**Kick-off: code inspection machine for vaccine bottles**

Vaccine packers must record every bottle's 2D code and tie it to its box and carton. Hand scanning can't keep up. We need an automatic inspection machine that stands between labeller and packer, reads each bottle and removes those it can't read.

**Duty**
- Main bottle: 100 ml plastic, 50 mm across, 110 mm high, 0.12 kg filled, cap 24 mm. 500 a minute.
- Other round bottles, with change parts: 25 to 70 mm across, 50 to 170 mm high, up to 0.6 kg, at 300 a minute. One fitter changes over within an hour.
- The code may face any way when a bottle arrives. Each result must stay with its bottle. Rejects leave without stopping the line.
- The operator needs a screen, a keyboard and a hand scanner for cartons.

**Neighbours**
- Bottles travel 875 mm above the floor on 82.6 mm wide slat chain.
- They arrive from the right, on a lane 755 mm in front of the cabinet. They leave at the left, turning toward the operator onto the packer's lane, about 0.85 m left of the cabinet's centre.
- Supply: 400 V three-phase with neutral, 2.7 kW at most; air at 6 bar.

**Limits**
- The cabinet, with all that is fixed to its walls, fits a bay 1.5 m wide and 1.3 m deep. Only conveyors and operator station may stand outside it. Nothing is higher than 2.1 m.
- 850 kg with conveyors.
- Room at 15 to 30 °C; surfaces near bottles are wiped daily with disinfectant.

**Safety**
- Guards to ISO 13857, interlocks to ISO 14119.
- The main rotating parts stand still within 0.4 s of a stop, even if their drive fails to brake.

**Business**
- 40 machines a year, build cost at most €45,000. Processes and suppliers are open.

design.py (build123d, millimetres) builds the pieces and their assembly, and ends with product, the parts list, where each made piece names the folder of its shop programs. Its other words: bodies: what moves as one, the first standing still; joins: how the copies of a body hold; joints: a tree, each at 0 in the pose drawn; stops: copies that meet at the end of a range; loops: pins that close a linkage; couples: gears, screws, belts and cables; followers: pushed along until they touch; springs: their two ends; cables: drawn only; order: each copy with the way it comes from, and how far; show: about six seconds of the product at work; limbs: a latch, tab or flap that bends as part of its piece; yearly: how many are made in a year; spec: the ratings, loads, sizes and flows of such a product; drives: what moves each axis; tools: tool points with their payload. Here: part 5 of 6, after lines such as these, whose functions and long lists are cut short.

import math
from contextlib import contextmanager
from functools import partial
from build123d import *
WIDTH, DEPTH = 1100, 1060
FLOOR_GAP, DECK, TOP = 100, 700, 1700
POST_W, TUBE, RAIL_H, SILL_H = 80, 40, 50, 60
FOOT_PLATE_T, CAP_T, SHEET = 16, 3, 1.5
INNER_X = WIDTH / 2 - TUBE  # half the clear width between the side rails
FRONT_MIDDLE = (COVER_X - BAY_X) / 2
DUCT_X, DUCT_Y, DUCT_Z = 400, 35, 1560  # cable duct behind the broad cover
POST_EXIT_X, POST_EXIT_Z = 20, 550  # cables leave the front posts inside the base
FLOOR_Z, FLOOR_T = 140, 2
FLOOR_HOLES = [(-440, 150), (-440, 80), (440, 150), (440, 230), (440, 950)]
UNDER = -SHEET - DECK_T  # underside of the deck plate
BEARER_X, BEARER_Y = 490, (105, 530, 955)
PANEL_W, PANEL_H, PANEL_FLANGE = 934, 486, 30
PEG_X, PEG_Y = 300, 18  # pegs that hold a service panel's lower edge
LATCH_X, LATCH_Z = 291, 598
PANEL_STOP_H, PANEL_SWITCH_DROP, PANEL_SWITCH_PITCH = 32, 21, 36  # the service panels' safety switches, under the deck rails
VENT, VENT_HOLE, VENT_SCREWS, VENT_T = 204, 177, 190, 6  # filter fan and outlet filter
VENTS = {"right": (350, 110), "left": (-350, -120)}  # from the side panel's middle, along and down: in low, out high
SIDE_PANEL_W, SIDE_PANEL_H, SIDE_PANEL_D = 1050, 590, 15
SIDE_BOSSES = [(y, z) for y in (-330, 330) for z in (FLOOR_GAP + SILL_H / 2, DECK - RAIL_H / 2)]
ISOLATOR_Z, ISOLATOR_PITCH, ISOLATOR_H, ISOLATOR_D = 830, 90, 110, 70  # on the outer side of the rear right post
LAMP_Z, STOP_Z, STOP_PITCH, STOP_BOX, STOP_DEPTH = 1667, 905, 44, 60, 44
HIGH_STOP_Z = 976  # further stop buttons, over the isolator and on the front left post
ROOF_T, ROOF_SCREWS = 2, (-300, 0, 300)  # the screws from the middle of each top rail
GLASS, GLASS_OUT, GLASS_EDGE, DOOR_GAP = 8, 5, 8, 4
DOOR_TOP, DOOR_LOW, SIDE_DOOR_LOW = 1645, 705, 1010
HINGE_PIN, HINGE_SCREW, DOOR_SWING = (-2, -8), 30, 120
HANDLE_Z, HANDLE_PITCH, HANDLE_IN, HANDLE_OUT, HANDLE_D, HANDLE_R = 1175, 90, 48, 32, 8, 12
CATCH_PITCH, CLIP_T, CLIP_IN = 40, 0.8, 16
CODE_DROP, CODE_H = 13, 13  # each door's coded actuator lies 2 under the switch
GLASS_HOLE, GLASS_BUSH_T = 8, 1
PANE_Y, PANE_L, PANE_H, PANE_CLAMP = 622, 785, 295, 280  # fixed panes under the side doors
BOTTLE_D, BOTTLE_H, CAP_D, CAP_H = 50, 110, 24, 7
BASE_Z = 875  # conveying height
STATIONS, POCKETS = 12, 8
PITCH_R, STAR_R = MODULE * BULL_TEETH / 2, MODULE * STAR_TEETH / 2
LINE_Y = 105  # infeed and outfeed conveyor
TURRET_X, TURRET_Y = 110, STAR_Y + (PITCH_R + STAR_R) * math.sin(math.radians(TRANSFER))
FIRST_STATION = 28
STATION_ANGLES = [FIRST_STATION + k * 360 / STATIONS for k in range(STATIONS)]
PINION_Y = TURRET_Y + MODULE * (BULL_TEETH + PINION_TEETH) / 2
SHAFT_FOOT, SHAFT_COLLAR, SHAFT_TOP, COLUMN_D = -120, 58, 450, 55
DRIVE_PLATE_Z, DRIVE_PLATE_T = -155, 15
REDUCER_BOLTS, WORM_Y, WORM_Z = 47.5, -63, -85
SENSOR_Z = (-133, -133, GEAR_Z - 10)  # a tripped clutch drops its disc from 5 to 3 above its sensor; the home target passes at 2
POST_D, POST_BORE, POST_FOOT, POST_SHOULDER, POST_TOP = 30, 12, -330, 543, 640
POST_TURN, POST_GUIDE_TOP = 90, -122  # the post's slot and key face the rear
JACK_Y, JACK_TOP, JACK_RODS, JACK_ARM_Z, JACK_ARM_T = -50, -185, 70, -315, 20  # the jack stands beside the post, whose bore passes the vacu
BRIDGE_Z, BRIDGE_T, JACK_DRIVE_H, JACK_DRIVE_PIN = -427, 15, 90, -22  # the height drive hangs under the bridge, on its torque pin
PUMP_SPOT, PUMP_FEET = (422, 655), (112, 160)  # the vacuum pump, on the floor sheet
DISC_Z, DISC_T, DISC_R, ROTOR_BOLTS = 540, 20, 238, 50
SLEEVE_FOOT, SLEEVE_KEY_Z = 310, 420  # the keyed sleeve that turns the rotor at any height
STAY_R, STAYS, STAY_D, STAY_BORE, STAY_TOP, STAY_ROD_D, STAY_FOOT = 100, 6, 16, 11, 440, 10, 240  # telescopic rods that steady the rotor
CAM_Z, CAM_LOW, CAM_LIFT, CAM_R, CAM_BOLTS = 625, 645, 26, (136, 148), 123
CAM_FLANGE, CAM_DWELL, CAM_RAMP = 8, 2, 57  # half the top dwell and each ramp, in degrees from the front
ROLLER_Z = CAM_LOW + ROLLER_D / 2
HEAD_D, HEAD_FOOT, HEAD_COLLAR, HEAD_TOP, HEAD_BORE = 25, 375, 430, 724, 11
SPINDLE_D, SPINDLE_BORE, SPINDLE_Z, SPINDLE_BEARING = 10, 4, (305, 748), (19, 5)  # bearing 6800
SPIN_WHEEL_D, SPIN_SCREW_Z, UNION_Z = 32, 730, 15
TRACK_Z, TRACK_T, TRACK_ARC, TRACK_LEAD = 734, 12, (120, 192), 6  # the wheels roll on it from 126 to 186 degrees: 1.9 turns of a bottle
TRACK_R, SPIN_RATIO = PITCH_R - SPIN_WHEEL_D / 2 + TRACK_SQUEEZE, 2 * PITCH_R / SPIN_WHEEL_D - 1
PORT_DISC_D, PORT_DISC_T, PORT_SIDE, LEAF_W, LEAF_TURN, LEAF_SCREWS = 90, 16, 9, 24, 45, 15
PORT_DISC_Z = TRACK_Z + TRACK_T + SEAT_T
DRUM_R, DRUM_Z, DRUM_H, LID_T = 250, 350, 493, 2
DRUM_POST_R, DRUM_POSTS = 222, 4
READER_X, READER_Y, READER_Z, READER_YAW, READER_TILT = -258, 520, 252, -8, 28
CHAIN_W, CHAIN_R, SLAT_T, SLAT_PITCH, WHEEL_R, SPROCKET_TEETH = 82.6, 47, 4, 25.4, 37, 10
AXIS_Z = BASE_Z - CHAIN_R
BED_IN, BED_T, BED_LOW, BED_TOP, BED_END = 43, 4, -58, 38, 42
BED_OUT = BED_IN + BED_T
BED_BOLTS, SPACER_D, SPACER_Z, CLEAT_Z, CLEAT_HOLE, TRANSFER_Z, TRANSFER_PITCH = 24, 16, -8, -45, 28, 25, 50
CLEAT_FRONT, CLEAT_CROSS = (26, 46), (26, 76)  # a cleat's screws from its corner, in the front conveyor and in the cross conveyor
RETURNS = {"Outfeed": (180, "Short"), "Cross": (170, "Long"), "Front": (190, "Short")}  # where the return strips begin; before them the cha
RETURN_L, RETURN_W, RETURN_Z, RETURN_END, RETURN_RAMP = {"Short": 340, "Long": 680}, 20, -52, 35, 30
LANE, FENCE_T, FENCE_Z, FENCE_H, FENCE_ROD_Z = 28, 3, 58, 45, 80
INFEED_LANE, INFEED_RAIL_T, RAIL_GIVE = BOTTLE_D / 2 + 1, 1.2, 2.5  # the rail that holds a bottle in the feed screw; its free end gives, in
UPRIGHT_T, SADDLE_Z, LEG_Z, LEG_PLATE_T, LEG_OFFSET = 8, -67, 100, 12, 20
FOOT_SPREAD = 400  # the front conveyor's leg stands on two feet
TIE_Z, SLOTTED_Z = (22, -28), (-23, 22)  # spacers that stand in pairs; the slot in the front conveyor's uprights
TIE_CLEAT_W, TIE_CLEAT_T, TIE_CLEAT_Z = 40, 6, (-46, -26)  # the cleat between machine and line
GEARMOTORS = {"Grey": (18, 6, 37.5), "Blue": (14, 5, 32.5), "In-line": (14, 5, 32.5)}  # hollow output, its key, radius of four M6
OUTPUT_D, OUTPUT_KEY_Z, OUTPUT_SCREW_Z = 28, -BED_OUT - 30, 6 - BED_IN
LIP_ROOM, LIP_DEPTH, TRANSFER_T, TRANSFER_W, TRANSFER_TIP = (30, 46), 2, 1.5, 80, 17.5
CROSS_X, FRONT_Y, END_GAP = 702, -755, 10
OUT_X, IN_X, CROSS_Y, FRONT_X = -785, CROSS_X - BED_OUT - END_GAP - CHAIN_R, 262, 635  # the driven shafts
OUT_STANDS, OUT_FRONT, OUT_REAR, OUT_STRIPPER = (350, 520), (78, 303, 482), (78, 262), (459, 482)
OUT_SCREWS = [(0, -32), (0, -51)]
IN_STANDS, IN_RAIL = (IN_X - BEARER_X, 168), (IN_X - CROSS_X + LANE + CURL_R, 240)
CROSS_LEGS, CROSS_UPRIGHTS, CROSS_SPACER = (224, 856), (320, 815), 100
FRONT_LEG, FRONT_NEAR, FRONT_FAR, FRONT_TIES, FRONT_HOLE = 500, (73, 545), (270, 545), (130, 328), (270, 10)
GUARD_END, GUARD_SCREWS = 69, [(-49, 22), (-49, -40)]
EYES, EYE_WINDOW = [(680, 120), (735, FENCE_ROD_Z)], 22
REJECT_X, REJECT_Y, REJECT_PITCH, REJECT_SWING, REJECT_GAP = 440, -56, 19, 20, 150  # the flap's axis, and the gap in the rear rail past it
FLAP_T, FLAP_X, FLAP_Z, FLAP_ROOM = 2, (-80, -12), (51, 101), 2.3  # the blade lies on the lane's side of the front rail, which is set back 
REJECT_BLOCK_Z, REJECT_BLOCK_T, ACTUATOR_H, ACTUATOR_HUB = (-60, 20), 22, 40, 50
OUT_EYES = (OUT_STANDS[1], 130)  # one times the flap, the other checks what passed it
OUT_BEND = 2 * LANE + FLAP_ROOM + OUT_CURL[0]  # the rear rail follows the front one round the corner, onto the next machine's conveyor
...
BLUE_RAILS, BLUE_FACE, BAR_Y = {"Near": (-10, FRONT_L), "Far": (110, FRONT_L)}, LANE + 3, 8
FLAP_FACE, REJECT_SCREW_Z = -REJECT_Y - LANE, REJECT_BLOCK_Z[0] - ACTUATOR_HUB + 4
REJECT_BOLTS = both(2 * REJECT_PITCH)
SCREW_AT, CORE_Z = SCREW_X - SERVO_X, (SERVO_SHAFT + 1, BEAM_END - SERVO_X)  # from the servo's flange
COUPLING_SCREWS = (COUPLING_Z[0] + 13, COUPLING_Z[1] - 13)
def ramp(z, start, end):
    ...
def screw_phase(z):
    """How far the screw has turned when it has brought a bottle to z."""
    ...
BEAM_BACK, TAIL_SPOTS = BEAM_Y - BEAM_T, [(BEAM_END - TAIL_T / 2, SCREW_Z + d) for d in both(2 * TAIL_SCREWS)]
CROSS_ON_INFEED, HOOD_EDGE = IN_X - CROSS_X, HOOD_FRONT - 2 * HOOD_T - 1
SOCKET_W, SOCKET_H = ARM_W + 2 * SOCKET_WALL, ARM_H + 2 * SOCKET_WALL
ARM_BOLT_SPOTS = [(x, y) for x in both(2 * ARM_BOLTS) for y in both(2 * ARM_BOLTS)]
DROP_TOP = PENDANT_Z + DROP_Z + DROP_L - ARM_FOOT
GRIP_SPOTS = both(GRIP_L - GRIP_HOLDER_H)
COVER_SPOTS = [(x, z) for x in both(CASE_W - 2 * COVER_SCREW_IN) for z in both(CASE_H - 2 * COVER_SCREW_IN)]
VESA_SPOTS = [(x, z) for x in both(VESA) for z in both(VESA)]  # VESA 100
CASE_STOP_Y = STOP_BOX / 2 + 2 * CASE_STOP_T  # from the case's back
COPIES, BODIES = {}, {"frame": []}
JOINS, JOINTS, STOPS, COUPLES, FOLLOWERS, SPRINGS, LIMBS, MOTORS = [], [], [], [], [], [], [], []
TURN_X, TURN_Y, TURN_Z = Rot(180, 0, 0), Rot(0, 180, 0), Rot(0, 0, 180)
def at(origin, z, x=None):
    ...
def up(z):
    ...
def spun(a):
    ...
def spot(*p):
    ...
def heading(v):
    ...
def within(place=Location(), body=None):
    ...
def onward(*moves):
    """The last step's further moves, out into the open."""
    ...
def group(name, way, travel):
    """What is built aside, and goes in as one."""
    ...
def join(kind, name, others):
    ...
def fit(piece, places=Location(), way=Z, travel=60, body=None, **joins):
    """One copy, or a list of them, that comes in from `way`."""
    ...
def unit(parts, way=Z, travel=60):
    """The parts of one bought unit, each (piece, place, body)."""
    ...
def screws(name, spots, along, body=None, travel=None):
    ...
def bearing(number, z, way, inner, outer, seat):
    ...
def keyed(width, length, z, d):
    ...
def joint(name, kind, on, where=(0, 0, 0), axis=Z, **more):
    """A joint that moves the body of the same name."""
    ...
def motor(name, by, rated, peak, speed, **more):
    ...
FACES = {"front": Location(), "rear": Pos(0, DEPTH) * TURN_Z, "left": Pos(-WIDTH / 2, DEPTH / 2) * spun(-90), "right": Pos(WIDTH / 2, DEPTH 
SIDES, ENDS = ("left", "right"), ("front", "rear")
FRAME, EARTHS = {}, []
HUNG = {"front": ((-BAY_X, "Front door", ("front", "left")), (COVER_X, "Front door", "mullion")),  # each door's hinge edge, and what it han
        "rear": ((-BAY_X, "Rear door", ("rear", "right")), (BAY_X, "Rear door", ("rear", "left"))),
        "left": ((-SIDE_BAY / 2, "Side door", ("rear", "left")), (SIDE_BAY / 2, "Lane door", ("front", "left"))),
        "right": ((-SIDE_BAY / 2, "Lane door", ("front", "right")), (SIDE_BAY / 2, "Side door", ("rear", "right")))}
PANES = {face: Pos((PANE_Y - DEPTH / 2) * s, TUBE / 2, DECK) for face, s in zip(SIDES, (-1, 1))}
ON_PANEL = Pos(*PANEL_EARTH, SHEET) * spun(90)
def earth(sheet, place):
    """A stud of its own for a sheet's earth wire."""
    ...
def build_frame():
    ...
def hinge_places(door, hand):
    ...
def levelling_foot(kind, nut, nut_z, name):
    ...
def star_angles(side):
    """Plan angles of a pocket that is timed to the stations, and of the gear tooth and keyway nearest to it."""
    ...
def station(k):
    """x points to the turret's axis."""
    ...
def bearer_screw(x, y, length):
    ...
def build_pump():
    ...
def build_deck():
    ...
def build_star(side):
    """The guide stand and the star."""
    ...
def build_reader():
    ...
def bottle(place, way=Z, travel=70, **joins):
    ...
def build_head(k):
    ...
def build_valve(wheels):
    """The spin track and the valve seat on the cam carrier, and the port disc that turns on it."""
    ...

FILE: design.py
def build_rotor(centre):
    with within(Pos(*TURRET, DECK), "rotor"):
        joint("rotor", "hinge", "height", (0, 0, DISC_Z))
        with within(spun(FIRST_STATION), "turret"):
            keyed(10, 40, SLEEVE_KEY_Z, COLUMN_D)
        with group("rotor", Z, 400):
            with within(spun(FIRST_STATION)):
                hub = fit("Rotor hub")
                lower = bearing("6205", POST_SHOULDER, NZ, "height", None, hub)
                fit("Bearing spacer", body="height")
                join("press", centre, [lower, bearing("6205", CAM_Z - 37, Z, "height", None, hub)])
                fit("Rotor disc", up(DISC_Z), NZ)
                fit("Drive sleeve", way=NZ)
                screws(cap(6, 45), bolt_circle(ROTOR_BOLTS, 6, DISC_Z + DISC_T + 12, 30), NZ)
                fit("Stay rod", [Pos(*p) for p in bolt_circle(STAY_R, STAYS, 0)], NZ)
                screws(cap(6, 30), bolt_circle(STAY_R, STAYS, DISC_Z + DISC_T), NZ)
                loop = {"between": ["turret", "rotor"], "type": "slot", "at": spot(STAY_R, 0, STAY_TOP - 5), "axis": heading(X), "along": heading(Z)}
                fit("Drum post", [Pos(*p) for p in bolt_circle(DRUM_POST_R, DRUM_POSTS, DISC_Z + DISC_T, 15)])
                screws(cap(6, 30), bolt_circle(DRUM_POST_R, DRUM_POSTS, DISC_Z, 15), Z)
                fit("Leaf post", [Pos(*p) for p in bolt_circle(DRUM_POST_R, 2, DISC_Z + DISC_T, LEAF_TURN)])
                screws(cap(6, 30), bolt_circle(DRUM_POST_R, 2, DISC_Z, LEAF_TURN), Z)
            heads = []
            for k in range(STATIONS):
                with within(station(k)):
                    heads.append(build_head(k))
        cups, wheels = zip(*heads)
        with within(body="height"):
            with within(spun(POST_TURN)):
                keyed(6, 16, CAM_Z - 12, 25)
            with group("cam carrier", Z, 250):
                fit("Cam carrier", spun(POST_TURN))
                fit("Track post", [Pos(x, y, CAM_Z) for x, y, _ in TRACK_BOLTS])
                screws(cap(6, 25), [(x, y, CAM_Z - 14) for x, y, _ in TRACK_BOLTS], Z)
            fit("Post nut", up(CAM_Z), Z, 130)
            cam = fit("Ring cam", up(CAM_Z), Z, 230)
            screws(cap(6, 20), bolt_circle(CAM_BOLTS, 6, CAM_Z + CAM_FLANGE), NZ)
        for k in range(STATIONS):
            head, roller = f"head {k + 1}", f"roller {k + 1}"
            with within(station(k) * at((HEAD_D / 2, 0, ROLLER_Z + LIFTS[k]), X, Z), head):
                with group(roller, Z, 55):
                    fit("Roller pin")
                    _, ring = unit([("Follower stud", up(PIN_L)), ("Follower ring", up(PIN_L + 0.6), roller)], Z, 25)
                joint(roller, "hinge", head, (0, 0, PIN_L))
            FOLLOWERS.append({"joint": head, "between": [ring, cam], "toward": -1})
        build_valve(wheels)
        with within(spun(FIRST_STATION)):
            with group("drum", Z, DRUM_H + 10):
                fit("Drum lid", up(DRUM_Z + DRUM_H), weld=fit("Drum", up(DRUM_Z)))
            screws(button(6, 12), bolt_circle(DRUM_POST_R, DRUM_POSTS, DRUM_Z + DRUM_H + LID_T, 15), NZ)
    return loop, cups


def outside(side, x=0, z=0):
    """On the outer face of a side plate, y outward."""
    return Pos(x, side * BED_OUT, z) * spun(0 if side > 0 else 180)


def bed_screw(side, x, z=SPACER_Z, stack=0):
    """Into a spacer, through the side plate and what lies on it."""
    screws(button(6, min(n for n in (16, 20, 25, 35, 45) if n >= stack + BED_T + 6)), [(x, side * (BED_OUT + stack), z)], (0, -side, 0))
    BOLTED.add((side, x, z))


BOLTED = set()


def return_way(run, side):
    """A return strip on a side plate; the short infeed chain is kept taut, and needs none."""
    if run in RETURNS:
        start, kind = RETURNS[run]
        fit(f"{kind} return strip", Pos(start, side * (BED_IN - RETURN_W / 2)), (0, -side, 0), 20)
        screws(countersunk(4, 16), [(x, side * BED_OUT, RETURN_Z) for x in return_screws(kind, start)], (0, -side, 0))


def build_bed(run, rating, strips, axis=NY):
    """Side plates, spacers, gearmotor, shaft, sprocket, idler, wear strips and chain. Turning about -y, the top runs toward the gearmotor."""
    (length, drive, side, spacers), name = RUNS[run], f"{run.lower()} conveyor"
    (bore, key_width, _), inward = GEARMOTORS[drive], (0, -side, 0)
    plates, across = {side: fit(f"{run} motor plate", Pos(0, side * (BED_IN + BED_T / 2)))}, at((0, 0, 0), inward, X)
    bell = [(part, at((0, side * (BED_OUT + y), 0), (0, side, 0), X)) for part, y in (("Encoder bell", 74), ("Bell encoder", 116))] if drive == "Blue" else []
    parts = unit([(f"{drive} gearmotor", Pos(0, side * BED_OUT)), (f"{drive} gearmotor output", across, name), *bell], (0, side, 0), 30)
    screws(countersunk(6, 12), [(x, side * BED_IN, z) for x, z in gearmotor_spots(drive)], (0, side, 0))
    return_way(run, side)
    joint(name, "hinge", "frame", axis=axis)
    motor(name, parts[:2], *rating)
    with within(across, name):
        with group(f"{name} shaft", Z, 80):
            fit("Conveyor shaft" if bore == 14 else "Stepped conveyor shaft")
            keyed(key_width, 28, OUTPUT_KEY_Z, bore)
        screws(grub(5, 5), [(-bore / 2 - 5, 0, OUTPUT_SCREW_Z)], X, travel=12)
        keyed(5, 28, 0, 14)
        sprocket = fit("Sprocket", travel=90)
        screws(grub(5, 10), [(-17, 0, 26)], X)
    fit("Bed spacer", [Pos(x, 0, z) * across for x, z in [*spacers, (length, 0)]], inward)
    idler = fit("Chain idler", Pos(length, 0) * across, inward, 100, f"{name} idler")
    joint(f"{name} idler", "hinge", "frame", (length, 0, 0), axis)
    with group(f"{name} cheek", inward, 40):
        plates[-side] = fit(f"{run} bearing plate", Pos(0, -side * (BED_IN + BED_T / 2)))
        return_way(run, -side)
        with within(at((0, -side * BED_OUT, 0), inward, X)):
            turned = FLANGE_TURN.get(run, 0)
            unit([("Bearing flange", spun(turned)), ("Bearing insert", Location(), name)])
            screws(button(6, 16), bolt_circle(BED_BOLTS, 2, -BED_T, turned), Z)
            fit("Nut M6", [Pos(*p) * spun(turned + 30) for p in bolt_circle(BED_BOLTS, 2, 6, turned)], Z, 20)
    screws(grub(4, 4), [(10, -side * (BED_OUT + 16), 0)], NX, name)
    for s, piece in strips.items():
        fit(piece, Pos(length / 2, 0) * spun(0 if s > 0 else 180), Z, 15, clamp=plates[s])
    chain = fit(f"{run} chain", way="wound")
    COUPLES.append({"follows": f"{name} idler", "drive": name, "between": [idler, sprocket], "belt": chain})
    BOLTED.clear()
    return chain


def close_bed(run):
    """The spacers' screws that hold nothing else."""
    length, *_, spacers = RUNS[run]
    for side in (-1, 1):
        screws(button(6, 12), [(x, side * BED_OUT, z) for x, z in [*spacers, (length, 0)] if (side, x, z) not in BOLTED], (0, -side, 0))


def support(x, leg=None, sides=(-1, 1), feet=(0,)):
    """A saddle on a short stand, or on a leg so far off the middle; it is screwed on those sides that carry nothing else."""
    piece = "Saddle" if leg is None else "Leg saddle"
    with within(Pos(x, 0)), group(f"{piece.lower()} {len(COPIES.get(piece, [])) + 1}", NZ, 100):
        cradle = fit(piece)
        if leg is None:
            fit("Conveyor stand", up(DECK - AXIS_Z), NZ, weld=cradle)
        else:
            with within(Pos(0, leg, -AXIS_Z)):
                column = fit("Leg", up(LEG_Z), NZ, weld=cradle)
                fit("Leg plate" if len(feet) == 1 else "Foot bar", up(LEG_Z), NZ, weld=column)
                for k, y in enumerate(feet, 1):
                    with within(Pos(0, y)):
                        levelling_foot("Leg foot", "Nut M12", LEG_Z - LEG_PLATE_T - 10.8, f"foot {k} of {column}")
    for side in sides:
        for z in [SPACER_Z] if leg is None else TIE_Z:
            bed_screw(side, x, z, BED_T)


def guide_rail(piece, place, side, uprights, back=LANE + FENCE_T, short=(), on=0, slotted=False, more=None):
    """A rail with its rods, each set in an upright by a screw; the uprights lie on the side plate, or `on` a saddle's cheek."""
    with group(f"{piece.lower()} {side}", (0, side, 0), 30):
        bar = fit(piece, place)
        if more:
            more(bar)
        for x in uprights:
            fit("Short rail rod" if x in short else "Long rail rod", at((x, side * back, FENCE_ROD_Z), (0, side, 0)), (0, side, 0), weld=bar)
            fit("Slotted upright" if slotted else "Rail upright", outside(side, x) * Pos(0, on), (0, side, 0), 80)
            screws(cap(4, 12), [(x, side * (BED_OUT + on + UPRIGHT_T / 2), FENCE_ROD_Z + 16)], NZ)
    for x in uprights:
        bed_screw(side, x, SLOTTED_Z[0] if slotted else SPACER_Z, on + UPRIGHT_T)
    return bar


def photo_eye(piece, side, x, z, on=EYE_WASHER_T):
    """On a saddle's cheek, or on a washer that holds its bracket clear of the wear strip."""
    if on == EYE_WASHER_T:
        fit("Large washer M6", at((x, side * BED_OUT, SPACER_Z), (0, side, 0)), (0, side, 0), 10)
    with within(outside(side, x) * Pos(0, on)), group(f"photo eye {len(COPIES.get('Photo eye', [])) + 1}", Y, 30):
        fit(piece)
        with within(at((0, 0, z), Y, X)):
            fit("Photo eye")
            fit("Thin nut M18x1", up(BED_T))
            fit("Thin nut M18x1", up(-5), NZ)
    bed_screw(side, x, stack=on + BED_T)


QUEUE_PLACE = Pos(-OUT_BEND - FENCE_T, LANE - OUT_BEND - QUEUE_EYE, FENCE_ROD_Z) * spun(90)  # on the rear rail's back, y outward


def queue_eye(bar):
    with within(QUEUE_PLACE):
        fit("Queue eye bracket", way=Y, weld=bar)
        with within(at((0, QUEUE_STAND - HOOD_T, 0), Y, X)):
            fit("Thin nut M18x1", up(-5), Y, 40)
            fit("Photo eye")
            fit("Thin nut M18x1", up(HOOD_T))


def build_rejector():
    low = REJECT_BLOCK_Z[0]
    with within(Pos(REJECT_X, REJECT_Y)):
        with group("rejector", NY, 40):
            fit("Reject bracket")
            actuator = unit([("Reject actuator", up(low) * TURN_X), ("Reject actuator output", up(low - 0.5) * TURN_X * spun(90), "rejector")], NZ)
            screws(cap(4, 55), [(x, 0, low - ACTUATOR_H) for x in REJECT_BOLTS], Z)
            with within(body="rejector"):
                with group("reject flap", Z, 150):
                    fit("Reject flap", weld=fit("Reject shaft", spun(-90)))
                screws(grub(4, 5), [(0, -10, REJECT_SCREW_Z)], Y)
        joint("rejector", "hinge", "frame", axis=NZ, range=[0, REJECT_SWING])
        motor("rejector", actuator, 1.8, 1.8, 800)
    for x in REJECT_TIES:
        fit("Washer M6", at((x, -BED_OUT - REJECT_BLOCK_T, SPACER_Z), NY), NY, 10)
        bed_screw(-1, x, stack=REJECT_BLOCK_T + WASHER_T)
    fit("Reject valve", outside(1, VALVE_X, VALVE_Z), Y)
    screws(cap(4, 20), [(x, BED_OUT + VALVE_T, z) for x, z in VALVE_SCREWS], NY)


def build_feed_screw():
    """Timed to the star: a bottle in its last groove reaches the star's axis together with a pocket."""
    name, pitch = "feed screw", SCREW_LEADS[1]
    to_go = pitch + STAR_R * math.radians((star_angles(1)[0] - 270) % (360 / POCKETS))
    phase = -screw_phase(IN_X - STARS[1][0] - to_go - SCREW_X + pitch) % 360
    fit("Screw block", way=NY)
    with group(name, NY, 60):
        beam = fit("Screw beam")
        fit("Hood floor", way=Y, weld=[beam, fit("Screw plate", Pos(SERVO_X, 0), NX, weld=beam)])
        with within(at((SERVO_X, SCREW_Y, SCREW_Z), X, Y)):
            motor(name, unit([("Screw servo",), ("Screw servo shaft", spun(phase), name)], NZ), 3, 9, 3600)
            screws(cap(5, 12), bolt_circle(SERVO_BOLTS, 4, -SERVO_FLANGE, 45), Z, travel=SERVO_L + 15)
            joint(name, "hinge", "frame", axis=NZ)
            with within(spun(phase), name):
                keyed(5, 20, SERVO_SHAFT - 13, 14)
                with group("screw coupling", Z, 40):
                    fit("Screw coupling")
                    screws(grub(5, 6), [(-CORE_D / 2 - 6, 0, COUPLING_SCREWS[0])], X)
                with group("screw", Z, 40):
                    core = fit("Screw core")
                    fit("Feed screw", up(SCREW_AT), Z, 300)
                    fit("Screw pin", at((-10, 0, SCREW_AT + SCREW_NOSE / 2), X), X, 30, press=core)
                    keyed(5, 20, COUPLING_SCREWS[1], CORE_D)
                screws(grub(5, 6), [(-CORE_D / 2 - 6, 0, COUPLING_SCREWS[1])], X, travel=8)
            fit("Screw bearing", up(CORE_Z[1] - TAIL_T), Z, 30)
        screws(button(5, 25), [(x, BEAM_BACK, z) for x, z in TAIL_SPOTS], Y)
    for x, z in BEAM_BOLTS:
        bed_screw(-1, x, z, -BEAM_BACK - BED_OUT)


def build_lane_guards():
    with within(LINES["Infeed"]):
        with group("hood", Z, 140):
            fit("Entry hood", Pos(CROSS_ON_INFEED, HOOD_EDGE), Y, weld=fit("Screw hood"))
        screws(button(4, 10), [(x, BEAM_BACK - HOOD_T, SCREW_Z) for x in HOOD_SCREWS], Y)
    for side, piece in ((-1, "Outfeed guard"), (1, "Infeed guard")):
        way_out = ((side * 50, 0, 0), (0, 200, 0), (side * 400, 0, 0))  # between the conveyor and the pane's clamp
        fit(piece, Pos(side * WALL_X, 0, DECK), Y, 250)
        onward(*way_out)
        screws(button(5, 8), [(side * WALL_SCREW_X, TUBE + WALL_T, DECK + z) for z in WALL_SCREWS], NY, travel=230)
        onward(*way_out)


def transfer_plate(side, x):
    with within(outside(side, x)):
        fit("Transfer plate", way=Y, travel=20)
        screws(button(4, 6), [(u, TRANSFER_T, TRANSFER_Z) for u in both(TRANSFER_PITCH)], NY)


def cleat(side):
    with within(Pos(CROSS_END, side * BED_OUT, CLEAT_Z) * (TURN_X if side < 0 else Location()) * spun(90)):
        fit("Cleat", way=(0, 0, -side), travel=40)
        screws(button(6, 8), [(x, BED_T, 0) for x in CLEAT_FRONT], NY)
        screws(button(6, 8), [(BED_T, y, 0) for y in CLEAT_CROSS], NX)


LINES = {"Outfeed": Pos(OUT_X, LINE_Y, AXIS_Z), "Infeed": Pos(IN_X, LINE_Y, AXIS_Z) * TURN_Z, "Cross": Pos(CROSS_X, CROSS_Y, AXIS_Z) * spun(-90), "Front": Pos(FRONT_X, FRONT_Y, AXIS_Z)}
GREY, BLUE, INLINE = (5.6, 11, 1620), (6.9, 13, 810), (2.7, 5, 1620)  # rated and peak N m, degrees a second


def build_conveyors():
    chains, rail_z = {}, up(FENCE_MIDDLE)
    with within(LINES["Outfeed"]):
        with group("outfeed conveyor", NX, 60):
            chains["Outfeed"] = build_bed("Outfeed", GREY, {-1: "Outfeed strip", 1: "Outfeed strip"})
            for x in OUT_STANDS:
                support(x, sides=(-1,) if x in OUT_EYES else (-1, 1))
            build_rejector()
            guide_rail("Outfeed front rail", Pos(0, -LANE - FLAP_ROOM) * rail_z * TURN_X, -1, OUT_FRONT, LANE + FLAP_ROOM + FENCE_T, OUT_FRONT[1:])
            guide_rail("Outfeed rear rail", Pos(0, LANE) * rail_z, 1, OUT_REAR, short=OUT_REAR[1:], more=queue_eye)
            guide_rail("Stripper rail", Pos(REJECT_X, LANE) * rail_z, 1, OUT_STRIPPER, short=OUT_STRIPPER)
            for x in OUT_EYES:
                photo_eye("Low eye bracket", 1, x, FENCE_ROD_Z, BED_T if x in OUT_STANDS else EYE_WASHER_T)
            screws(button(4, 5), [(x, -BED_OUT, z) for x, z in OUT_SCREWS], Y)
            close_bed("Outfeed")
        onward((0, 22, 0), (-800, 0, 0))
    with within(LINES["Infeed"]), group("infeed conveyor", NX, 330):
        chains["Infeed"] = build_bed("Infeed", INLINE, {-1: "Infeed strip", 1: "Infeed strip"}, Y)
        for x in IN_STANDS:
            support(x, sides=(-1,))
        spring_rail = guide_rail("Infeed rail", Pos(IN_RAIL[0], INFEED_LANE) * rail_z, 1, IN_STANDS, INFEED_LANE + INFEED_RAIL_T, IN_STANDS, BED_T)
        root = IN_STANDS[0] - 10
        LIMBS.append({"name": "entry rail", "of": spring_rail, "box": [[-20, -2, -FENCE_H], [root - IN_RAIL[0], 10, FENCE_H]],
                      "at": spot(root, INFEED_LANE + INFEED_RAIL_T / 2, FENCE_MIDDLE), "axis": heading(NZ), "range": [0, RAIL_GIVE]})
        build_feed_screw()
        close_bed("Infeed")
    with within(up(DECK)):
        for x, y, _ in STAND_SPOTS:
            if abs(x) == BEARER_X:
                bearer_screw(x, y, 45)
            else:
                screws(cap(10, 35), [(x, y, UNDER)], Z, travel=85)
                onward((math.copysign(300, x), 0, 0))
    with within(LINES["Cross"]):
        with group("cross conveyor", X, 60):
            chains["Cross"] = build_bed("Cross", GREY, {-1: "Notched cross strip", 1: "Cross strip"})
            for x in CROSS_LEGS:
                support(x, LEG_OFFSET)
            transfer_plate(-1, INFEED_JOIN)
            guide_rail("Cross rail", Pos(CROSS_RAIL[0], LANE) * rail_z, 1, CROSS_UPRIGHTS)
            guide_rail("Cross rail", Pos(CROSS_RAIL[1], -LANE) * TURN_Z * rail_z, -1, CROSS_UPRIGHTS)
            for (x, z), piece in zip(EYES, ("Tall eye bracket", "Low eye bracket")):
                photo_eye(piece, -1, x, z)
            close_bed("Cross")
        onward((0, 15, 0), (360, 0, 0))
    with within(LINES["Front"]), group("front conveyor", NY, 200):
        chains["Front"] = build_bed("Front", BLUE, {-1: "Front strip", 1: "Notched front strip"})
        support(FRONT_LEG, 0, feet=both(FOOT_SPREAD))
        transfer_plate(1, CROSS_JOIN)
        fit("End guard", way=NX)
        for side, kind, uprights in ((-1, "Near", FRONT_NEAR), (1, "Far", FRONT_FAR)):
            screws(button(4, 6), [(x, side * (BED_OUT + SHEET), z) for x, z in GUARD_SCREWS], (0, -side, 0))
            place = Pos(BLUE_RAILS[kind][0], side * BLUE_FACE, FENCE_ROD_Z) * (TURN_X if side < 0 else Location())
            bar = guide_rail(f"{kind} rail bar", place, side, uprights, BLUE_FACE + BAR_Y + 6, slotted=True)
            fit(f"{kind} rail facing", place, (0, -side, 0), 10, clamp=bar)
        close_bed("Front")
    with within(LINES["Cross"]):
        for side in (1, -1):
            cleat(side)
    with within(LINES["Infeed"] * Pos(-CHAIN_R - END_GAP, -BED_OUT) * spun(-90)):
        fit("Tie cleat", way=NZ, travel=60)
        screws(button(6, 10), [(CLEAT_HOLE, TIE_CLEAT_T, z) for z in TIE_CLEAT_Z], NY)
        screws(button(6, 10), [(TIE_CLEAT_T, CLEAT_HOLE, z) for z in TIE_CLEAT_Z], NX)
    return chains


QUEUES = {"Outfeed": [(x, LINE_Y) for x in (-631, -682, -733, -784)],
          "Cross": [(CROSS_X, y) for y in (-80, -132, -184, -235, -286, -338, -389, -440, -509, -627)],
          "Front": [(731, -750)] + [(x, FRONT_Y) for x in (781, 832, 905, 1005)]}
LEAVING = {f"bottle {k}": (x, x - QUEUES["Outfeed"][0][0] - k * (BOTTLE_D + 1)) for k, x in enumerate((-512, -333, -203), 1)}  # each one's place, and its way to the queue
SHOW_STEP, SHOW_STEPS = 6, 14


def load_bottles(chains):
    for run, queue in QUEUES.items():
        for p in queue:
            bottle(Pos(*p, BASE_Z), rests=chains[run])
    bottle(Pos(CROSS_X + 2, -691, BASE_Z), rests="Transfer plate-2")
    ahead = {}
    for name, (x, way) in LEAVING.items():
        with within(Pos(x, LINE_Y, BASE_Z), name):
            bottle(Location())
            if x < BOTTLE_D - INNER_X:  # under the top rail
                onward((60, 0, 0), (0, 0, TOP - DECK))
            joint(name, "slide", "frame", axis=NX, range=[0, way], loose=True, **({"after": dict(ahead)} if ahead else {}))
        ahead[name] = way


def rolled(k, turret):
    """How far the track has turned that spindle."""
    first, last = TRACK_ARC[0] + TRACK_LEAD, TRACK_ARC[1] - TRACK_LEAD
    return round(SPIN_RATIO * (last - first) * ramp(STATION_ANGLES[k] + turret, first, last), 1)


def running(k):
    turret = k * SHOW_STEP
    return {"turret": turret, "feed screw": turret * STATIONS,
            "front conveyor": 22 * k, "cross conveyor": 23 * k, "infeed conveyor": 29 * k, "outfeed conveyor": 32 * k,
            **{f"spindle {n + 1}": rolled(n, turret) for n in range(min(ROLLING))},
            **{name: min(23 * k, way) for name, (_, way) in LEAVING.items()}}


PANEL_SWITCH_Z = DECK - RAIL_H - PANEL_SWITCH_DROP


def build_service_panels():
    middle = FLOOR_GAP + SILL_H + PANEL_H / 2
    for face in ENDS:
        with within(FACES[face]):
            fit("Panel switch", Pos(0, PANEL_FLANGE, PANEL_SWITCH_Z), NY)
            screws(cap(4, 12), [(x, PANEL_FLANGE - 8, PANEL_SWITCH_Z) for x in both(PANEL_SWITCH_PITCH)], Y)
            with within(at((0, 0, middle), Y, X)), group(f"{face} panel", NZ, 60):
                panel = fit("Service panel")
                earth(panel, ON_PANEL)
                fit("Panel magnet", Pos(0, middle - PANEL_SWITCH_Z, SHEET), glue=panel)
            for s in (-1, 1):
                sideways = (s * 400, 0, 0)
                screws(cap(4, 6), [(s * PEG_X, PEG_Y, FLOOR_GAP + SILL_H)], NZ)
                onward((0, 35, 0), sideways)
                with within(Pos(s * LATCH_X, 0, LATCH_Z)):
                    fit("Latch", way=NY)
                    fit("Thin nut M22x1", at((0, SHEET, 0), Y), Y, 45)
                    onward(sideways)
                    fit("Latch tongue", way=Y, travel=5)
                    onward((0, 0, -70), sideways)
                    screws(button(5, 10), [(0, TUBE + 3, 0)], NY)
                    onward(sideways)


def build_side_panels():
    for face in SIDES:
        with within(FACES[face] * at((0, -SIDE_PANEL_D, (FLOOR_GAP + DECK) / 2), Y, X)):
            with group(f"{face} panel", NZ, 100):
                earth(fit(f"{face.title()} panel"), ON_PANEL)
                with within(Pos(*VENTS[face])):
                    fit("Filter fan" if face == "right" else "Outlet filter", way=NZ, travel=100)
                    screws(button(4, 16), [(*p, -VENT_T) for p in VENT_SPOTS], Z)
                    fit("Lock nut M4", [Pos(*p, SHEET) for p in VENT_SPOTS], Z, 15)
            screws(button(6, 12), [(x, (FLOOR_GAP + DECK) / 2 - z, 0) for x, z in SIDE_BOSSES], Z)

def build_door(face, piece, edge, hand):
    """hand is 1 if the door reaches toward +x from its hinges."""
    (span, _, heights), name = DOORS[piece][:3], f"{face} door {1 if hand > 0 else 2}"
    with within(Pos(edge, 0)):
        leaves, clamps = FRAME[face, hand], fit("Hinge clamp", hinge_places(piece, hand), NY, 30, name)
        for z, leaf in zip(heights, leaves):
            fit("Hinge pin", Pos(hand * HINGE_PIN[0], HINGE_PIN[1], z - 25), press=leaf)
        # A hand swings it, and the door switch's magnet holds it shut
        joint(name, "hinge", "frame", (hand * HINGE_PIN[0], HINGE_PIN[1], heights[0]), (0, 0, -hand), range=[0, DOOR_SWING], holds_by="hand")
        STOPS.append({"joint": name, "at": DOOR_SWING, "between": [clamps[0], leaves[0]]})
        with within(body=name):
            glass = fit(piece, Pos(0, -GLASS_OUT, DECK) * spun(0 if hand > 0 else 180), Z, TOP - DECK, clamp=clamps)
            screws(button(5, 16), [(hand * HINGE_SCREW, -12, z) for z in heights], Y)
            fit("Strike clip", Pos(hand * (span - CLIP_IN), -GLASS_OUT, DOOR_TOP), Z, 90, glue=glass)
            fit("Door actuator", Pos(hand * (span - CLIP_IN), GLASS / 2 - GLASS_OUT, DOOR_TOP - CODE_DROP), Y, 70, glue=glass)
            onward((0, 0, 650))
            x = hand * (span - HANDLE_IN)
            for way in (-1, 1):
                fit("Glass bush", [at((x, way * GLASS / 2 - GLASS_OUT, HANDLE_Z + dz), (0, way, 0)) for dz in both(HANDLE_PITCH)], (0, way, 0), 10)
            onward((0, 60, 0), (0, 0, 650))
            fit("Bow handle", at((x, -GLASS_OUT - GLASS / 2 - GLASS_BUSH_T, HANDLE_Z), NY, Z), NY, 20)
            screws(button(4, 16), [(x, GLASS / 2 - GLASS_OUT + GLASS_BUSH_T, HANDLE_Z + dz) for dz in both(HANDLE_PITCH)], NY, travel=70)
            onward((0, 0, 650))


def stop_station(place, length=8):
    """x points away from what carries it."""
    with within(place):
        unit([("Stop box",), ("Stop button", at((STOP_DEPTH, 0, 0), X))], X, 20)
        screws(cap(4, length), [(4, 0, z) for z in both(STOP_PITCH)], NX, travel=55)


def build_glazing():
    for face, (first, second) in HUNG.items():
        with within(FACES[face]):
            if face in SIDES:
                with within(PANES[face]):
                    fit("Side pane", clamp=FRAME[face, "clamps"])
                    onward((0, 28, 0), (0, 0, TOP - DECK))
                    screws(button(5, 16), [(x, -7, 28) for x in (-PANE_CLAMP, PANE_CLAMP)], Y)
            with within(Pos((first[0] + second[0]) / 2, 0, TOP - RAIL_H)):
                fit("Door switch", way=NZ)
                screws(cap(4, 16), [(x, TUBE / 2 - 8, -12) for x in both(CATCH_PITCH)], Z)
            for hand, (edge, piece, _) in ((1, first), (-1, second)):
                build_door(face, piece, edge, hand)
    with within(Pos(-WIDTH / 2, TUBE / 2, LAMP_Z)):
        unit([(piece,) for piece in ("Lamp foot", "Green lamp", "Amber lamp", "Red lamp")], NX)
        screws(button(4, 10), [(-5, 0, z) for z in both(30)], X)
    stop_station(Pos(WIDTH / 2, TUBE / 2, STOP_Z))
    stop_station(Pos(WIDTH / 2, DEPTH - TUBE / 2, HIGH_STOP_Z))
    stop_station(Pos(-WIDTH / 2, TUBE / 2, HIGH_STOP_Z) * TURN_Z)
    with within(Pos(WIDTH / 2, DEPTH - TUBE / 2, ISOLATOR_Z)):
        unit([("Isolator box",), ("Isolator", Pos(ISOLATOR_D, 0))], X, 20)
        screws(cap(4, 8), [(4, 0, z) for z in both(ISOLATOR_PITCH)], NX, travel=ISOLATOR_D + 45)


def build_case():
    """The pendant's frame, from the top of the case."""
    low, middle = up(-CASE_H), up(-CASE_H / 2)
    top_bar = fit("Top bar")
    fit("Case grommet", up(-BAR_FACE), Z, 10)
    upper = [fit(f"{hand}-hand corner", turned * Pos(CASE_W / 2, 0), way, glue=top_bar) for hand, turned, way in (("Left", TURN_Z, NX), ("Right", Location(), X))]
    sides = [fit(piece, middle * at((s * CASE_W / 2, 0, 0), (s, 0, 0), (0, 0, -s)), NZ, glue=corner) for piece, s, corner in zip(("Left bar", "Right bar"), (-1, 1), upper)]
    with group("case foot", NZ, 30):
        bottom_bar = fit("Bottom bar", low * TURN_Y)
        for hand, turned, way, bar in (("Right", TURN_Y, NX, sides[0]), ("Left", TURN_X, X, sides[1])):
            fit(f"{hand}-hand corner", low * turned * Pos(CASE_W / 2, 0), way, glue=[bottom_bar, bar])
    for s in (-1, 1):
        with within(middle * Pos(s * CASE_W / 2, GRIP_Y)):
            holders = fit("Grip holder", [up(z) * spun(0 if s > 0 else 180) for z in GRIP_SPOTS], (s, 0, 0))
            screws(cap(6, 12), [(-s * BAR_FACE, 0, z) for z in GRIP_SPOTS], (s, 0, 0), travel=70)
            onward((0, 120, 0))
            fit("Grip", Pos(s * GRIP_OUT, 0), Z, GRIP_L + 10, glue=holders)
    with within(low):
        tray = fit("Tray", way=NZ)
        screws(button(5, 12), [(*p, -TRAY_T) for p in TRAY_BOLTS], Z)
        fit("Nut M5", [Pos(*p, BAR_FACE) for p in TRAY_BOLTS], Z, 70)
        onward((0, 120, 0))
        fit("Tray nose", Pos(0, -TRAY_D), NY)
        for s in (-1, 1):
            fit("Tray cheek", Pos(s * (TRAY_W + CHEEK_T) / 2, 0), (s, 0, 0))
            screws(button(4, 20), [(s * (TRAY_W / 2 + CHEEK_T), y, z) for y, z in CHEEK_SCREWS + NOSE_SCREWS], (-s, 0, 0))
            fit("Lock nut M4", [at((s * (TRAY_W / 2 - TRAY_T), y, z), (-s, 0, 0)) for y, z in CHEEK_SCREWS], (-s, 0, 0), 10)
            onward((0, 0, -40))
        mat = fit("Tray mat", glue=tray)
    with within(Pos(CASE_W / 2, 0, HOLSTER_Z)):
        holster = fit("Holster", way=X)
        screws(button(4, 10), [(HOLSTER_T, y, -18) for y in HOLSTER_SCREWS], NX)
        fit("Lock nut M4", [at((-BAR_FACE, y, -18), NX) for y in HOLSTER_SCREWS], NX, 70)
        onward((0, 120, 0))
    return mat, holster


def build_pendant():
    with within(Pos(ARM_X, ARM_Y, ARM_FOOT)):
        fit("Arm plate", up(-ARM_PLATE_T))
        screws(countersunk(8, 25), [(*p, 0) for p in ARM_SEAT_BOLTS], NZ)
        screws(countersunk(8, 70), [(*p, 0) for p in ARM_RAIL_BOLTS], NZ)
        fit("Lock nut M8", [at((*p, -ARM_PLATE_T - RAIL_H), NZ) for p in ARM_RAIL_BOLTS], NZ, 15)
        onward((-70, 150, 0), (0, 0, 200))
        swivel = unit([("Arm base",), ("Arm swivel", spun(ARM_YAW), "arm")])
        screws(cap(8, 16), [(*p, 8) for p in ARM_BOLT_SPOTS], NZ)
        joint("arm", "hinge", "frame", range=[-20, 120], holds_by=swivel)
        with within(spun(ARM_YAW), "arm"):
            across = both(2 * SOCKET_X)
            fit("Arm beam", at((0, -BEAM_IN, ARM_Z), NY, NX), NY, 80)
            fit("Arm elbow", Pos(0, -ARM_REACH), NY, 80)
            screws(countersunk(5, 12), [(x, y, ARM_Z + SOCKET_H / 2) for x in across for s in SOCKET_SCREWS for y in (-BEAM_IN - s, s + BEAM_IN - ARM_REACH)], NZ)
            with within(Pos(0, -ARM_REACH, DROP_TOP - DROP_L)):
                fit("Arm drop", way=NZ, travel=80)
                coupling = unit([("Coupling socket", up(-DROP_Z)), ("Coupling flange", up(-DROP_Z) * spun(-ARM_YAW), "pendant")], NZ, 80)
                screws(countersunk(5, 12), [(x, -SOCKET_H / 2, z) for x in across for s in SOCKET_SCREWS for z in (s, DROP_L - s)], Y)
    with within(Pos(PENDANT_X, PENDANT_Y, PENDANT_Z), "pendant"):
        joint("pendant", "hinge", "arm", range=list(both(PENDANT_SWING)), holds_by=coupling)
        STOPS.extend({"joint": "pendant", "at": end, "between": coupling} for end in both(PENDANT_SWING))
        with group("pendant case", NZ, 30):
            mat, holster = build_case()
        screws(cap(6, 12), bolt_circle(COUPLING_BOLTS, 4, -BAR_FACE, 45), Z, travel=70)
        onward((0, 120, 0))
        with within(up(-CASE_H / 2)):
            with group("computer", Y, 90):
                join("glue", *unit([("Panel PC",), ("Screen",)]))
                with within(Pos(0, CASE_D / 2)), group("case back", Y, 60):
                    fit("Case back")
                    fit("Back grommet", at((CASE_STOP_HOLE[0], 0, CASE_STOP_HOLE[1]), Y), Y, 10)
                    fit("Stop bracket", Pos(0, 2), Y)
                    screws(button(4, 10), [(x, 2 + CASE_STOP_T, z) for x, z in CASE_STOP_BOLTS], NY)
                    fit("Lock nut M4", [at((x, 0, z), NY) for x, z in CASE_STOP_BOLTS], NY, 15)
                screws(button(4, 10), [(x, CASE_D / 2 + 2, z) for x, z in VESA_SPOTS], NY)
            fit("Tapping screw", [at((x, CASE_D / 2 + 2, z), Y) for x, z in COVER_SPOTS], Y, 16)
            station_place = Pos(CASE_STOP_X, CASE_D / 2 + 2 + CASE_STOP_Y, CASE_STOP_Z)
            stop_station(station_place, 12)
            fit("Lock nut M4", [station_place * at((-CASE_STOP_T, 0, z), NX) for z in both(STOP_PITCH)], NX, 15)
        fit("Keyboard", Pos(*KEYBOARD_SPOT, 2 - CASE_H), rests=mat)
        fit("Mouse", Pos(*MOUSE_SPOT, 2 - CASE_H) * spun(25), rests=mat)
        fit("Hand scanner", Pos(CASE_W / 2 + HOLSTER_X, HOLSTER_Y, HOLSTER_Z), Z, 90, rests=holster)


build_frame()
build_pump()
CENTRE_POST = build_deck()
for side in STARS:
    build_star(side)
build_reader()
build_service_panels()
load_bottles(build_conveyors())
build_lane_guards()
STAY_LOOP, CUPS = build_rotor(CENTRE_POST)
build_side_panels()
build_glazing()
fit("Reject pan", Pos(*PAN_SPOT, DECK), Z, WALL_H, rests="Deck skin-1")
onward((40, 0, 0), (0, 0, TOP - DECK))
build_pendant()
fit("Roof", up(TOP))
screws(button(5, 8), [(*p, TOP + ROOF_T) for p in ROOF_SPOTS], NZ)


# ======== Cables and hoses. They are tied to frame, legs and conveyor beds, and most end in plugs; ties and plugs are left out
CABLES = []


def cable(d, *corners, finish="black rubber"):
    """Straight runs between corners, with bends of four diameters; a fourth item names the body that holds a corner."""
    points, bodies = [Vector(*c[:3]) for c in corners], [(*c[3:], "frame")[0] for c in corners]
    runs = [b - a for a, b in zip(points, points[1:])]
    through = [(bodies[0], points[0], runs[0])]
    for k, (before, after) in enumerate(zip(runs, runs[1:]), 1):
        room = min(before.length * (0.49 if k > 1 else 0.95), after.length * (0.49 if k < len(runs) - 1 else 0.95))
        cut = min(max(4 * d * math.tan(math.radians(before.get_angle(after)) / 2), 4 * d), room)
        through += [(bodies[k], points[k] - before.normalized() * cut, before), (bodies[k], points[k] + after.normalized() * cut, after)]
    through.append((bodies[-1], points[-1], runs[-1]))
    CABLES.append({"d": d, "finish": finish, "through": [[body, [round(c, 1) for c in p], [round(c, 3) for c in v.normalized()]] for body, p, v in through]})


PANEL_Y, LANE_Z, UNDER_Z = BACKPLATE_Y + 20, 182, 55  # the terminals' plane, the lane over the floor sheet, and the one under it
MODULE_X, DRIVE_X = dict(MODULES), [x for _, x in DRIVES]
MODULE_Z, DRIVE_FOOT = DECK + DIN_Z[0], DECK + DRIVES_Z - (DRIVE_PITCH - 14) / 2
TERMINAL_Z, DRIVE_Y = DECK + DIN_Z[1], BACKPLATE_Y + 85
LEFT_HOLE, CONDUIT_HOLE, RIGHT_HOLE, SIGNAL_HOLE, SUPPLY_HOLE = FLOOR_HOLES
GREY_CABLE, ORANGE_CABLE, HOSE, EARTH_WIRE = "grey plastic", "orange plastic", "#2a6fd6 plastic", "#9acd32 plastic"
NETWORK = "#2a8f6f plastic"


def from_terminal(x):
    return [(x, PANEL_Y, TERMINAL_Z - 25), (x, PANEL_Y, LANE_Z), (x, 700, LANE_Z)]


def from_drive(k, dx=0):
    x = DRIVE_X[k] + dx
    return [(x, DRIVE_Y - 20, DRIVE_FOOT), (x, DRIVE_Y - 20, LANE_Z), (x, 700, LANE_Z)]


def from_switch(port):
    x, y, lane = MODULE_X["Ethernet switch"], PANEL_Y + 25 + 15 * port, -266 + 8 * port
    return [(x, y, MODULE_Z - 50 if port < 1 else MODULE_Z - 25), (x, y, 505), (lane, y, 490), (lane, y, LANE_Z), (lane, 700, LANE_Z)]


def through_floor(hole, dx, dy, lane=LANE_Z):
    x, y = hole[0] + dx, hole[1] + dy
    return [(x, y + 150, lane), (x, y, lane), (x, y, UNDER_Z)]


def run_supply():
    x, y = SUPPLY_HOLE
    top, (line, load) = TERMINAL_Z + 25, [(WIDTH / 2 + u, DEPTH - TUBE / 2 - v, ISOLATOR_Z + w) for u, v, w in ISOLATOR_GLANDS]
    cable(13, (line[0], DEPTH + 120, 40), (*line[:2], 40), line)  # the live supply stays outside, on the post
    cable(11, load, (*load[:2], 40), (x - 6, y, 40), (x - 6, y, 600), (430, PANEL_Y, 660), (MODULE_X["Main breaker"], PANEL_Y, 660),
          (MODULE_X["Main breaker"], PANEL_Y, MODULE_Z + 42), finish=GREY_CABLE)
    cable(8, (x + 9, DEPTH + 40, 40), (x + 9, y, 40), (x + 9, y, 215), (DRIVE_X[-1] + 25, y, 215), (DRIVE_X[-1] + 25, y - 20, DRIVE_FOOT), finish=HOSE)
    cable(6, (x + 2, DEPTH + 40, 28), (x + 2, y + 11, 28), (x + 2, y + 11, 300), (200, PANEL_Y, 300), (200, PANEL_Y, top), finish=EARTH_WIRE)  # 10 mm2, to a 16 mm2 terminal
    cable(6, (x + 2, DEPTH + 40, 52), (x + 2, y - 11, 52), (x + 2, y - 11, LANE_Z + 12), (-200, y, LANE_Z + 12), *from_switch(2)[2::-1], finish=NETWORK)  # to the plant
    fan = (WIDTH / 2 + SIDE_PANEL_D - 70, DEPTH / 2 + VENTS["right"][0] + 60, (FLOOR_GAP + DECK) / 2 - VENTS["right"][1])
    cable(5, (160, PANEL_Y + 12, top), (160, PANEL_Y + 12, fan[2]), (300, fan[1] + 40, fan[2]), (fan[0], fan[1] + 40, fan[2]), fan, finish=GREY_CABLE)
    for k, (lead, end) in enumerate(EARTHS):  # to the frame, and to each panel with slack to set it aside
        cable(4, *from_terminal(173 + 8 * k)[:2], (*lead[:2], min(lead[2], LANE_Z)), end, finish=EARTH_WIRE)
    feet = [(x, PANEL_Y, MODULE_Z - depth) for (_, x), depth in zip(MODULES, (42, 42, 39, 39, 62, 50, 50, 50))]
    for a, b in zip(feet, feet[1:]):  # looms from unit to unit, and from the contactors to the drives
        cable(4, (a[0] - 5, *a[1:]), (a[0] - 5, PANEL_Y, 500), (b[0] + 5, PANEL_Y, 500), (b[0] + 5, *b[1:]), finish=GREY_CABLE)
    source, head, resistor = MODULE_X["Contactor"], DRIVE_FOOT + DRIVE_PITCH - 14, dict(DRIVES)["Braking resistor"]
    for x in DRIVE_X:
        start = (source, PANEL_Y + 30, MODULE_Z - 39) if x != resistor else (DRIVE_X[0] + 28, PANEL_Y + 10, head)
        cable(5, start, (*start[:2], 505), (x + 12, start[1], 505), (x + 12, start[1], head), finish=GREY_CABLE)
    bus = [(MODULE_X["PLC"], PANEL_Y + 30, MODULE_Z - 50), *((x, DRIVE_Y, head) for x in DRIVE_X[5::-1])]
    for a, b in zip(bus, bus[1:]):  # the drive bus, with the enable and 24 V logic cores, from the PLC to each drive in turn
        cable(5, (a[0] + 10, *a[1:]), (a[0] + 10, a[1], 500), (b[0] - 10, b[1], 500), (b[0] - 10, *b[1:]), finish="purple plastic")
    cable(5, (100, PANEL_Y + 10, top), (100, PANEL_Y + 10, 295), (DRIVE_X[5], PANEL_Y + 10, 295), (DRIVE_X[5], PANEL_Y + 10, DRIVE_FOOT), finish=GREY_CABLE)  # the turret's encoder, to the screw's drive
    plc, network = (MODULE_X["PLC"] - 55, PANEL_Y + 10), (MODULE_X["Ethernet switch"], PANEL_Y + 10)
    cable(5, (*plc, MODULE_Z + 50), (*plc, MODULE_Z + 75), (*network, MODULE_Z + 75), (*network, MODULE_Z + 50), finish=NETWORK)
    gap = DRIVE_X[4] - 48
    cable(5, (MODULE_X["Power supply"] - 15, PANEL_Y, MODULE_Z - 62), (gap, PANEL_Y, 490), (gap, PANEL_Y, top), finish=GREY_CABLE)  # 24 V
    cable(10, (MODULE_X["PLC"] - 45, PANEL_Y + 15, MODULE_Z - 50), (MODULE_X["PLC"] - 45, PANEL_Y + 15, 310), (-150, PANEL_Y, 310), (-150, PANEL_Y, top), finish=GREY_CABLE)


def run_machine():
    box, plate = (TURRET_X + 180, PINION_Y + 35), DECK + DRIVE_PLATE_Z
    cable(9, *from_drive(0), (box[0], 640, LANE_Z + 70), (*box, 320), (*box, plate + WORM_Z - 49))
    cable(5, *from_terminal(120), (box[0] - 30, 640, LANE_Z + 70), (box[0] - 30, box[1], 320), (box[0] - 30, box[1], plate + WORM_Z - 49), finish=GREY_CABLE)  # the brake
    cable(5, *from_terminal(100), (TURRET_X, 620, LANE_Z + 80), (TURRET_X, 620, 390), (TURRET_X, PINION_Y - 29, 390), finish=GREY_CABLE)
    for (x, y), tip, terminal in zip(about(TURRET, SENSOR_SPOTS), SENSOR_Z, (-60, 80, -40)):
        cable(4, *from_terminal(terminal), (x, y, LANE_Z), (x, y, DECK + tip - 66), finish=GREY_CABLE)
    x, y, z = TURRET_X - 40, TURRET_Y + JACK_Y - 42, DECK + BRIDGE_Z - 3 - JACK_DRIVE_H / 2
    cable(7, *from_terminal(0), (0, y, LANE_Z), (0, y, z), (x, y, z), finish="purple plastic")  # the height drive's 24 V, enable and bus
    plug, inlet = ((PUMP_SPOT[0] + u, PUMP_SPOT[1] + v, FLOOR_Z + FLOOR_T + w) for u, v, w in (PUMP_PLUG, PUMP_INLET))
    cable(8, *from_terminal(180)[:2], (180, 800, LANE_Z), (325, 800, 220), (325, *plug[1:]), plug, finish=GREY_CABLE)  # the pump and its vacuum switch
    cable(10, inlet, (270, *inlet[1:]), (200, 560, 200), (TURRET_X, 560, 200), (*TURRET, 200), (*TURRET, DECK + POST_FOOT - 30, "height"),
          (*TURRET, DECK + TRACK_Z - FEED_FITTING_L, "height"), finish=HOSE)  # vacuum, up the post, with slack for its lift
    for k, lift in enumerate(LIFTS):  # from each port to its head, in an arch that gives the lift
        port, union, head = PITCH_R - PORT_DISC_D / 2 - PORT_FITTING_L, SPINDLE_Z[1] + UNION_Z + lift, f"head {k + 1}"
        corners = ((port, PORT_DISC_Z + PORT_SIDE, "rotor"), (port - 22, PORT_DISC_Z + PORT_SIDE, "rotor"), ((port + UNION_OUT) / 2, union + 30 - lift / 2, "rotor"),
                   (UNION_OUT + 22, union, head), (UNION_OUT, union, head))
        cable(4, *((*(Pos(*TURRET, DECK) * station(k) * Pos(u, 0, w)).position, body) for u, w, body in corners), finish=HOSE)
    reader, network, eye = [g[:2] for g in GLAND_SPOTS]
    tail = Pos(READER_X, READER_Y, DECK + READER_Z) * spun(READER_YAW) * Pos(READER_ROD[1], READER_SIDE) * Rot(0, READER_TILT, 0)
    for lead, gland, y, finish in ((from_terminal(-190), reader, -2.5, "black rubber"), (from_switch(0), network, 2.5, NETWORK)):
        cable(5, *lead, (*gland, LANE_Z), (*gland, DECK + 90), *(tuple((tail * Pos(15, y, z)).position) for z in (-130, -74)), finish=finish)
    x, y, z = OUT_X + OUT_EYES[0], LINE_Y + BED_OUT + BED_T + 46, AXIS_Z + FENCE_ROD_Z
    cable(5, *from_terminal(-205), (*eye, LANE_Z), (*eye, DECK + 90), (eye[0], y + 20, z - 40), (eye[0], y + 20, z), (x, y + 20, z), (x, y, z), finish=GREY_CABLE)
    z, front, rear = PANEL_SWITCH_Z - 11, PANEL_FLANGE - 6, DEPTH - PANEL_FLANGE + 6
    cable(4, *from_terminal(-130), (-130, 60, LANE_Z), (-130, 60, 570), (0, front, 570), (0, front, z), finish=GREY_CABLE)  # the service panels' switches
    cable(4, (-20, PANEL_Y + 10, TERMINAL_Z - 25), (-20, PANEL_Y + 10, 200), (0, rear, 200), (0, rear, z), finish=GREY_CABLE)
    for side, z, terminal in ((-1, LAMP_Z, -170), (1, STOP_Z, 190)):  # lamp and stop button, inside the front posts
        x = side * (WIDTH / 2 - POST_W / 2 - POST_EXIT_X)
        cable(5, *from_terminal(terminal), (x, 90, LANE_Z), (x, 90, POST_EXIT_Z), (x, TUBE / 2, POST_EXIT_Z), (x, TUBE / 2, z), (side * WIDTH / 2, TUBE / 2, z), finish=GREY_CABLE)
    x, y = WIDTH / 2 - POST_W / 2 - POST_EXIT_X, DEPTH - TUBE / 2  # and the rear stop button
    cable(5, (185, PANEL_Y + 12, TERMINAL_Z + 25), (185, PANEL_Y + 12, 305), (410, PANEL_Y + 12, 305), (410, 980, POST_EXIT_Z), (x, 980, POST_EXIT_Z), (x, y, POST_EXIT_Z),
          (x, y, HIGH_STOP_Z), (WIDTH / 2, y, HIGH_STOP_Z), finish=GREY_CABLE)


def up_the_duct(lead, dx, dz):
    x = DUCT_X + dx
    return [*lead, (x, 70, LANE_Z), (x, 70, 520), (x, TUBE / 2, 600), (x, TUBE / 2, DUCT_Z + dz), (x, 75, DUCT_Z + dz)]


def run_top():
    z, inner = TOP - RAIL_H - 8, TUBE + 6
    switches = [(WIDTH / 2 - 24, DEPTH / 2), (0, DEPTH - 24), (24 - WIDTH / 2, DEPTH / 2), (FRONT_MIDDLE, 24)]
    x, far = WIDTH / 2 - inner, DEPTH - inner
    cable(4, *up_the_duct(from_terminal(170), 6, -7), (x, 120, z), (x, DEPTH / 2 - 10, z), (switches[0][0], DEPTH / 2 - 10, z), finish=GREY_CABLE)
    cable(4, (switches[0][0], DEPTH / 2 + 10, z), (x, DEPTH / 2 + 10, z), (x, far, z), (10, far, z), (10, switches[1][1], z), finish=GREY_CABLE)
    cable(4, (-10, switches[1][1], z), (-10, far, z), (-x, far, z), (-x, DEPTH / 2 + 10, z), (switches[2][0], DEPTH / 2 + 10, z), finish=GREY_CABLE)
    cable(4, (switches[2][0], DEPTH / 2 - 10, z), (-x, DEPTH / 2 - 10, z), (-x, inner, z), (FRONT_MIDDLE, inner, z), (FRONT_MIDDLE, 24, z), finish=GREY_CABLE)
    beam = ARM_FOOT + ARM_Z
    for s, d, lead, finish in ((-1, 6, from_terminal(135), "black rubber"), (1, 5, [*from_switch(1), (-60, 300, LANE_Z)], NETWORK)):  # the computer's supply and its network line
        dx = 4 * s
        cable(d, *up_the_duct(lead, 3 * s - 2, 4), (ARM_X + dx, ARM_Y + 10, 1610), (ARM_X + dx, ARM_Y, TOP - 20), (ARM_X + dx, ARM_Y, beam, "arm"), (PENDANT_X + dx, PENDANT_Y, beam, "arm"),
              (PENDANT_X + dx, PENDANT_Y, PENDANT_Z - 30, "pendant"), (PENDANT_X + dx, PENDANT_Y + 8, PENDANT_Z - CASE_H / 2 + 90, "pendant"), finish=finish)
    (u, w), back = CASE_STOP_HOLE, CASE_D / 2 + 2 + CASE_STOP_Y
    to_stop = ((0, -5, 135), (40, 15, 120), (150, 15, 120), (u, 10, w), (u, back, w), (u, back, CASE_STOP_Z + STOP_BOX / 2))
    cable(4, *up_the_duct(from_terminal(150), -4, -5), (ARM_X, ARM_Y + 4, 1600), (ARM_X, ARM_Y - 6, TOP - 20), (ARM_X, ARM_Y - 6, beam - 6, "arm"), (PENDANT_X, PENDANT_Y - 5, beam + 6, "arm"),
          *((PENDANT_X + x, PENDANT_Y + y, PENDANT_Z - CASE_H / 2 + z, "pendant") for x, y, z in to_stop), finish=GREY_CABLE)  # the pendant's stop button


def run_pendant():
    def on_pendant(*corners):
        return [(PENDANT_X + x, PENDANT_Y + y, PENDANT_Z - CASE_H + z, "pendant") for x, y, z in corners]

    x, port, grip = TRAY_EXIT[0], CASE_H / 2 - 90, CASE_W / 2 + HOLSTER_X + 6
    cable(4, *on_pendant((x + 4, 8, port), (x + 4, 2, 20), (x + 4, 2, -60), (x + 55, 2, -250), (x + 60, 2, -415), (x + 40, 20, -415), (x + 80, 60, -235), (grip - 5, 60, -100),
                         (grip, HOLSTER_Y, -20), (grip, HOLSTER_Y, CASE_H + HOLSTER_Z - 78)))
    for dx, end in ((-4, (KEYBOARD_SPOT[0] + 110, KEYBOARD_SPOT[1] + 56, 8)), (2, (MOUSE_SPOT[0] - 22, MOUSE_SPOT[1] + 47, 8))):
        cable(3, *on_pendant((x + dx, 4, port), (x + dx, -3, 20), (x + dx, -3, -22), (x + dx, TRAY_HOLE_Y, -22), (x + dx, TRAY_HOLE_Y, 14), (end[0], end[1] + 25, 8), end))
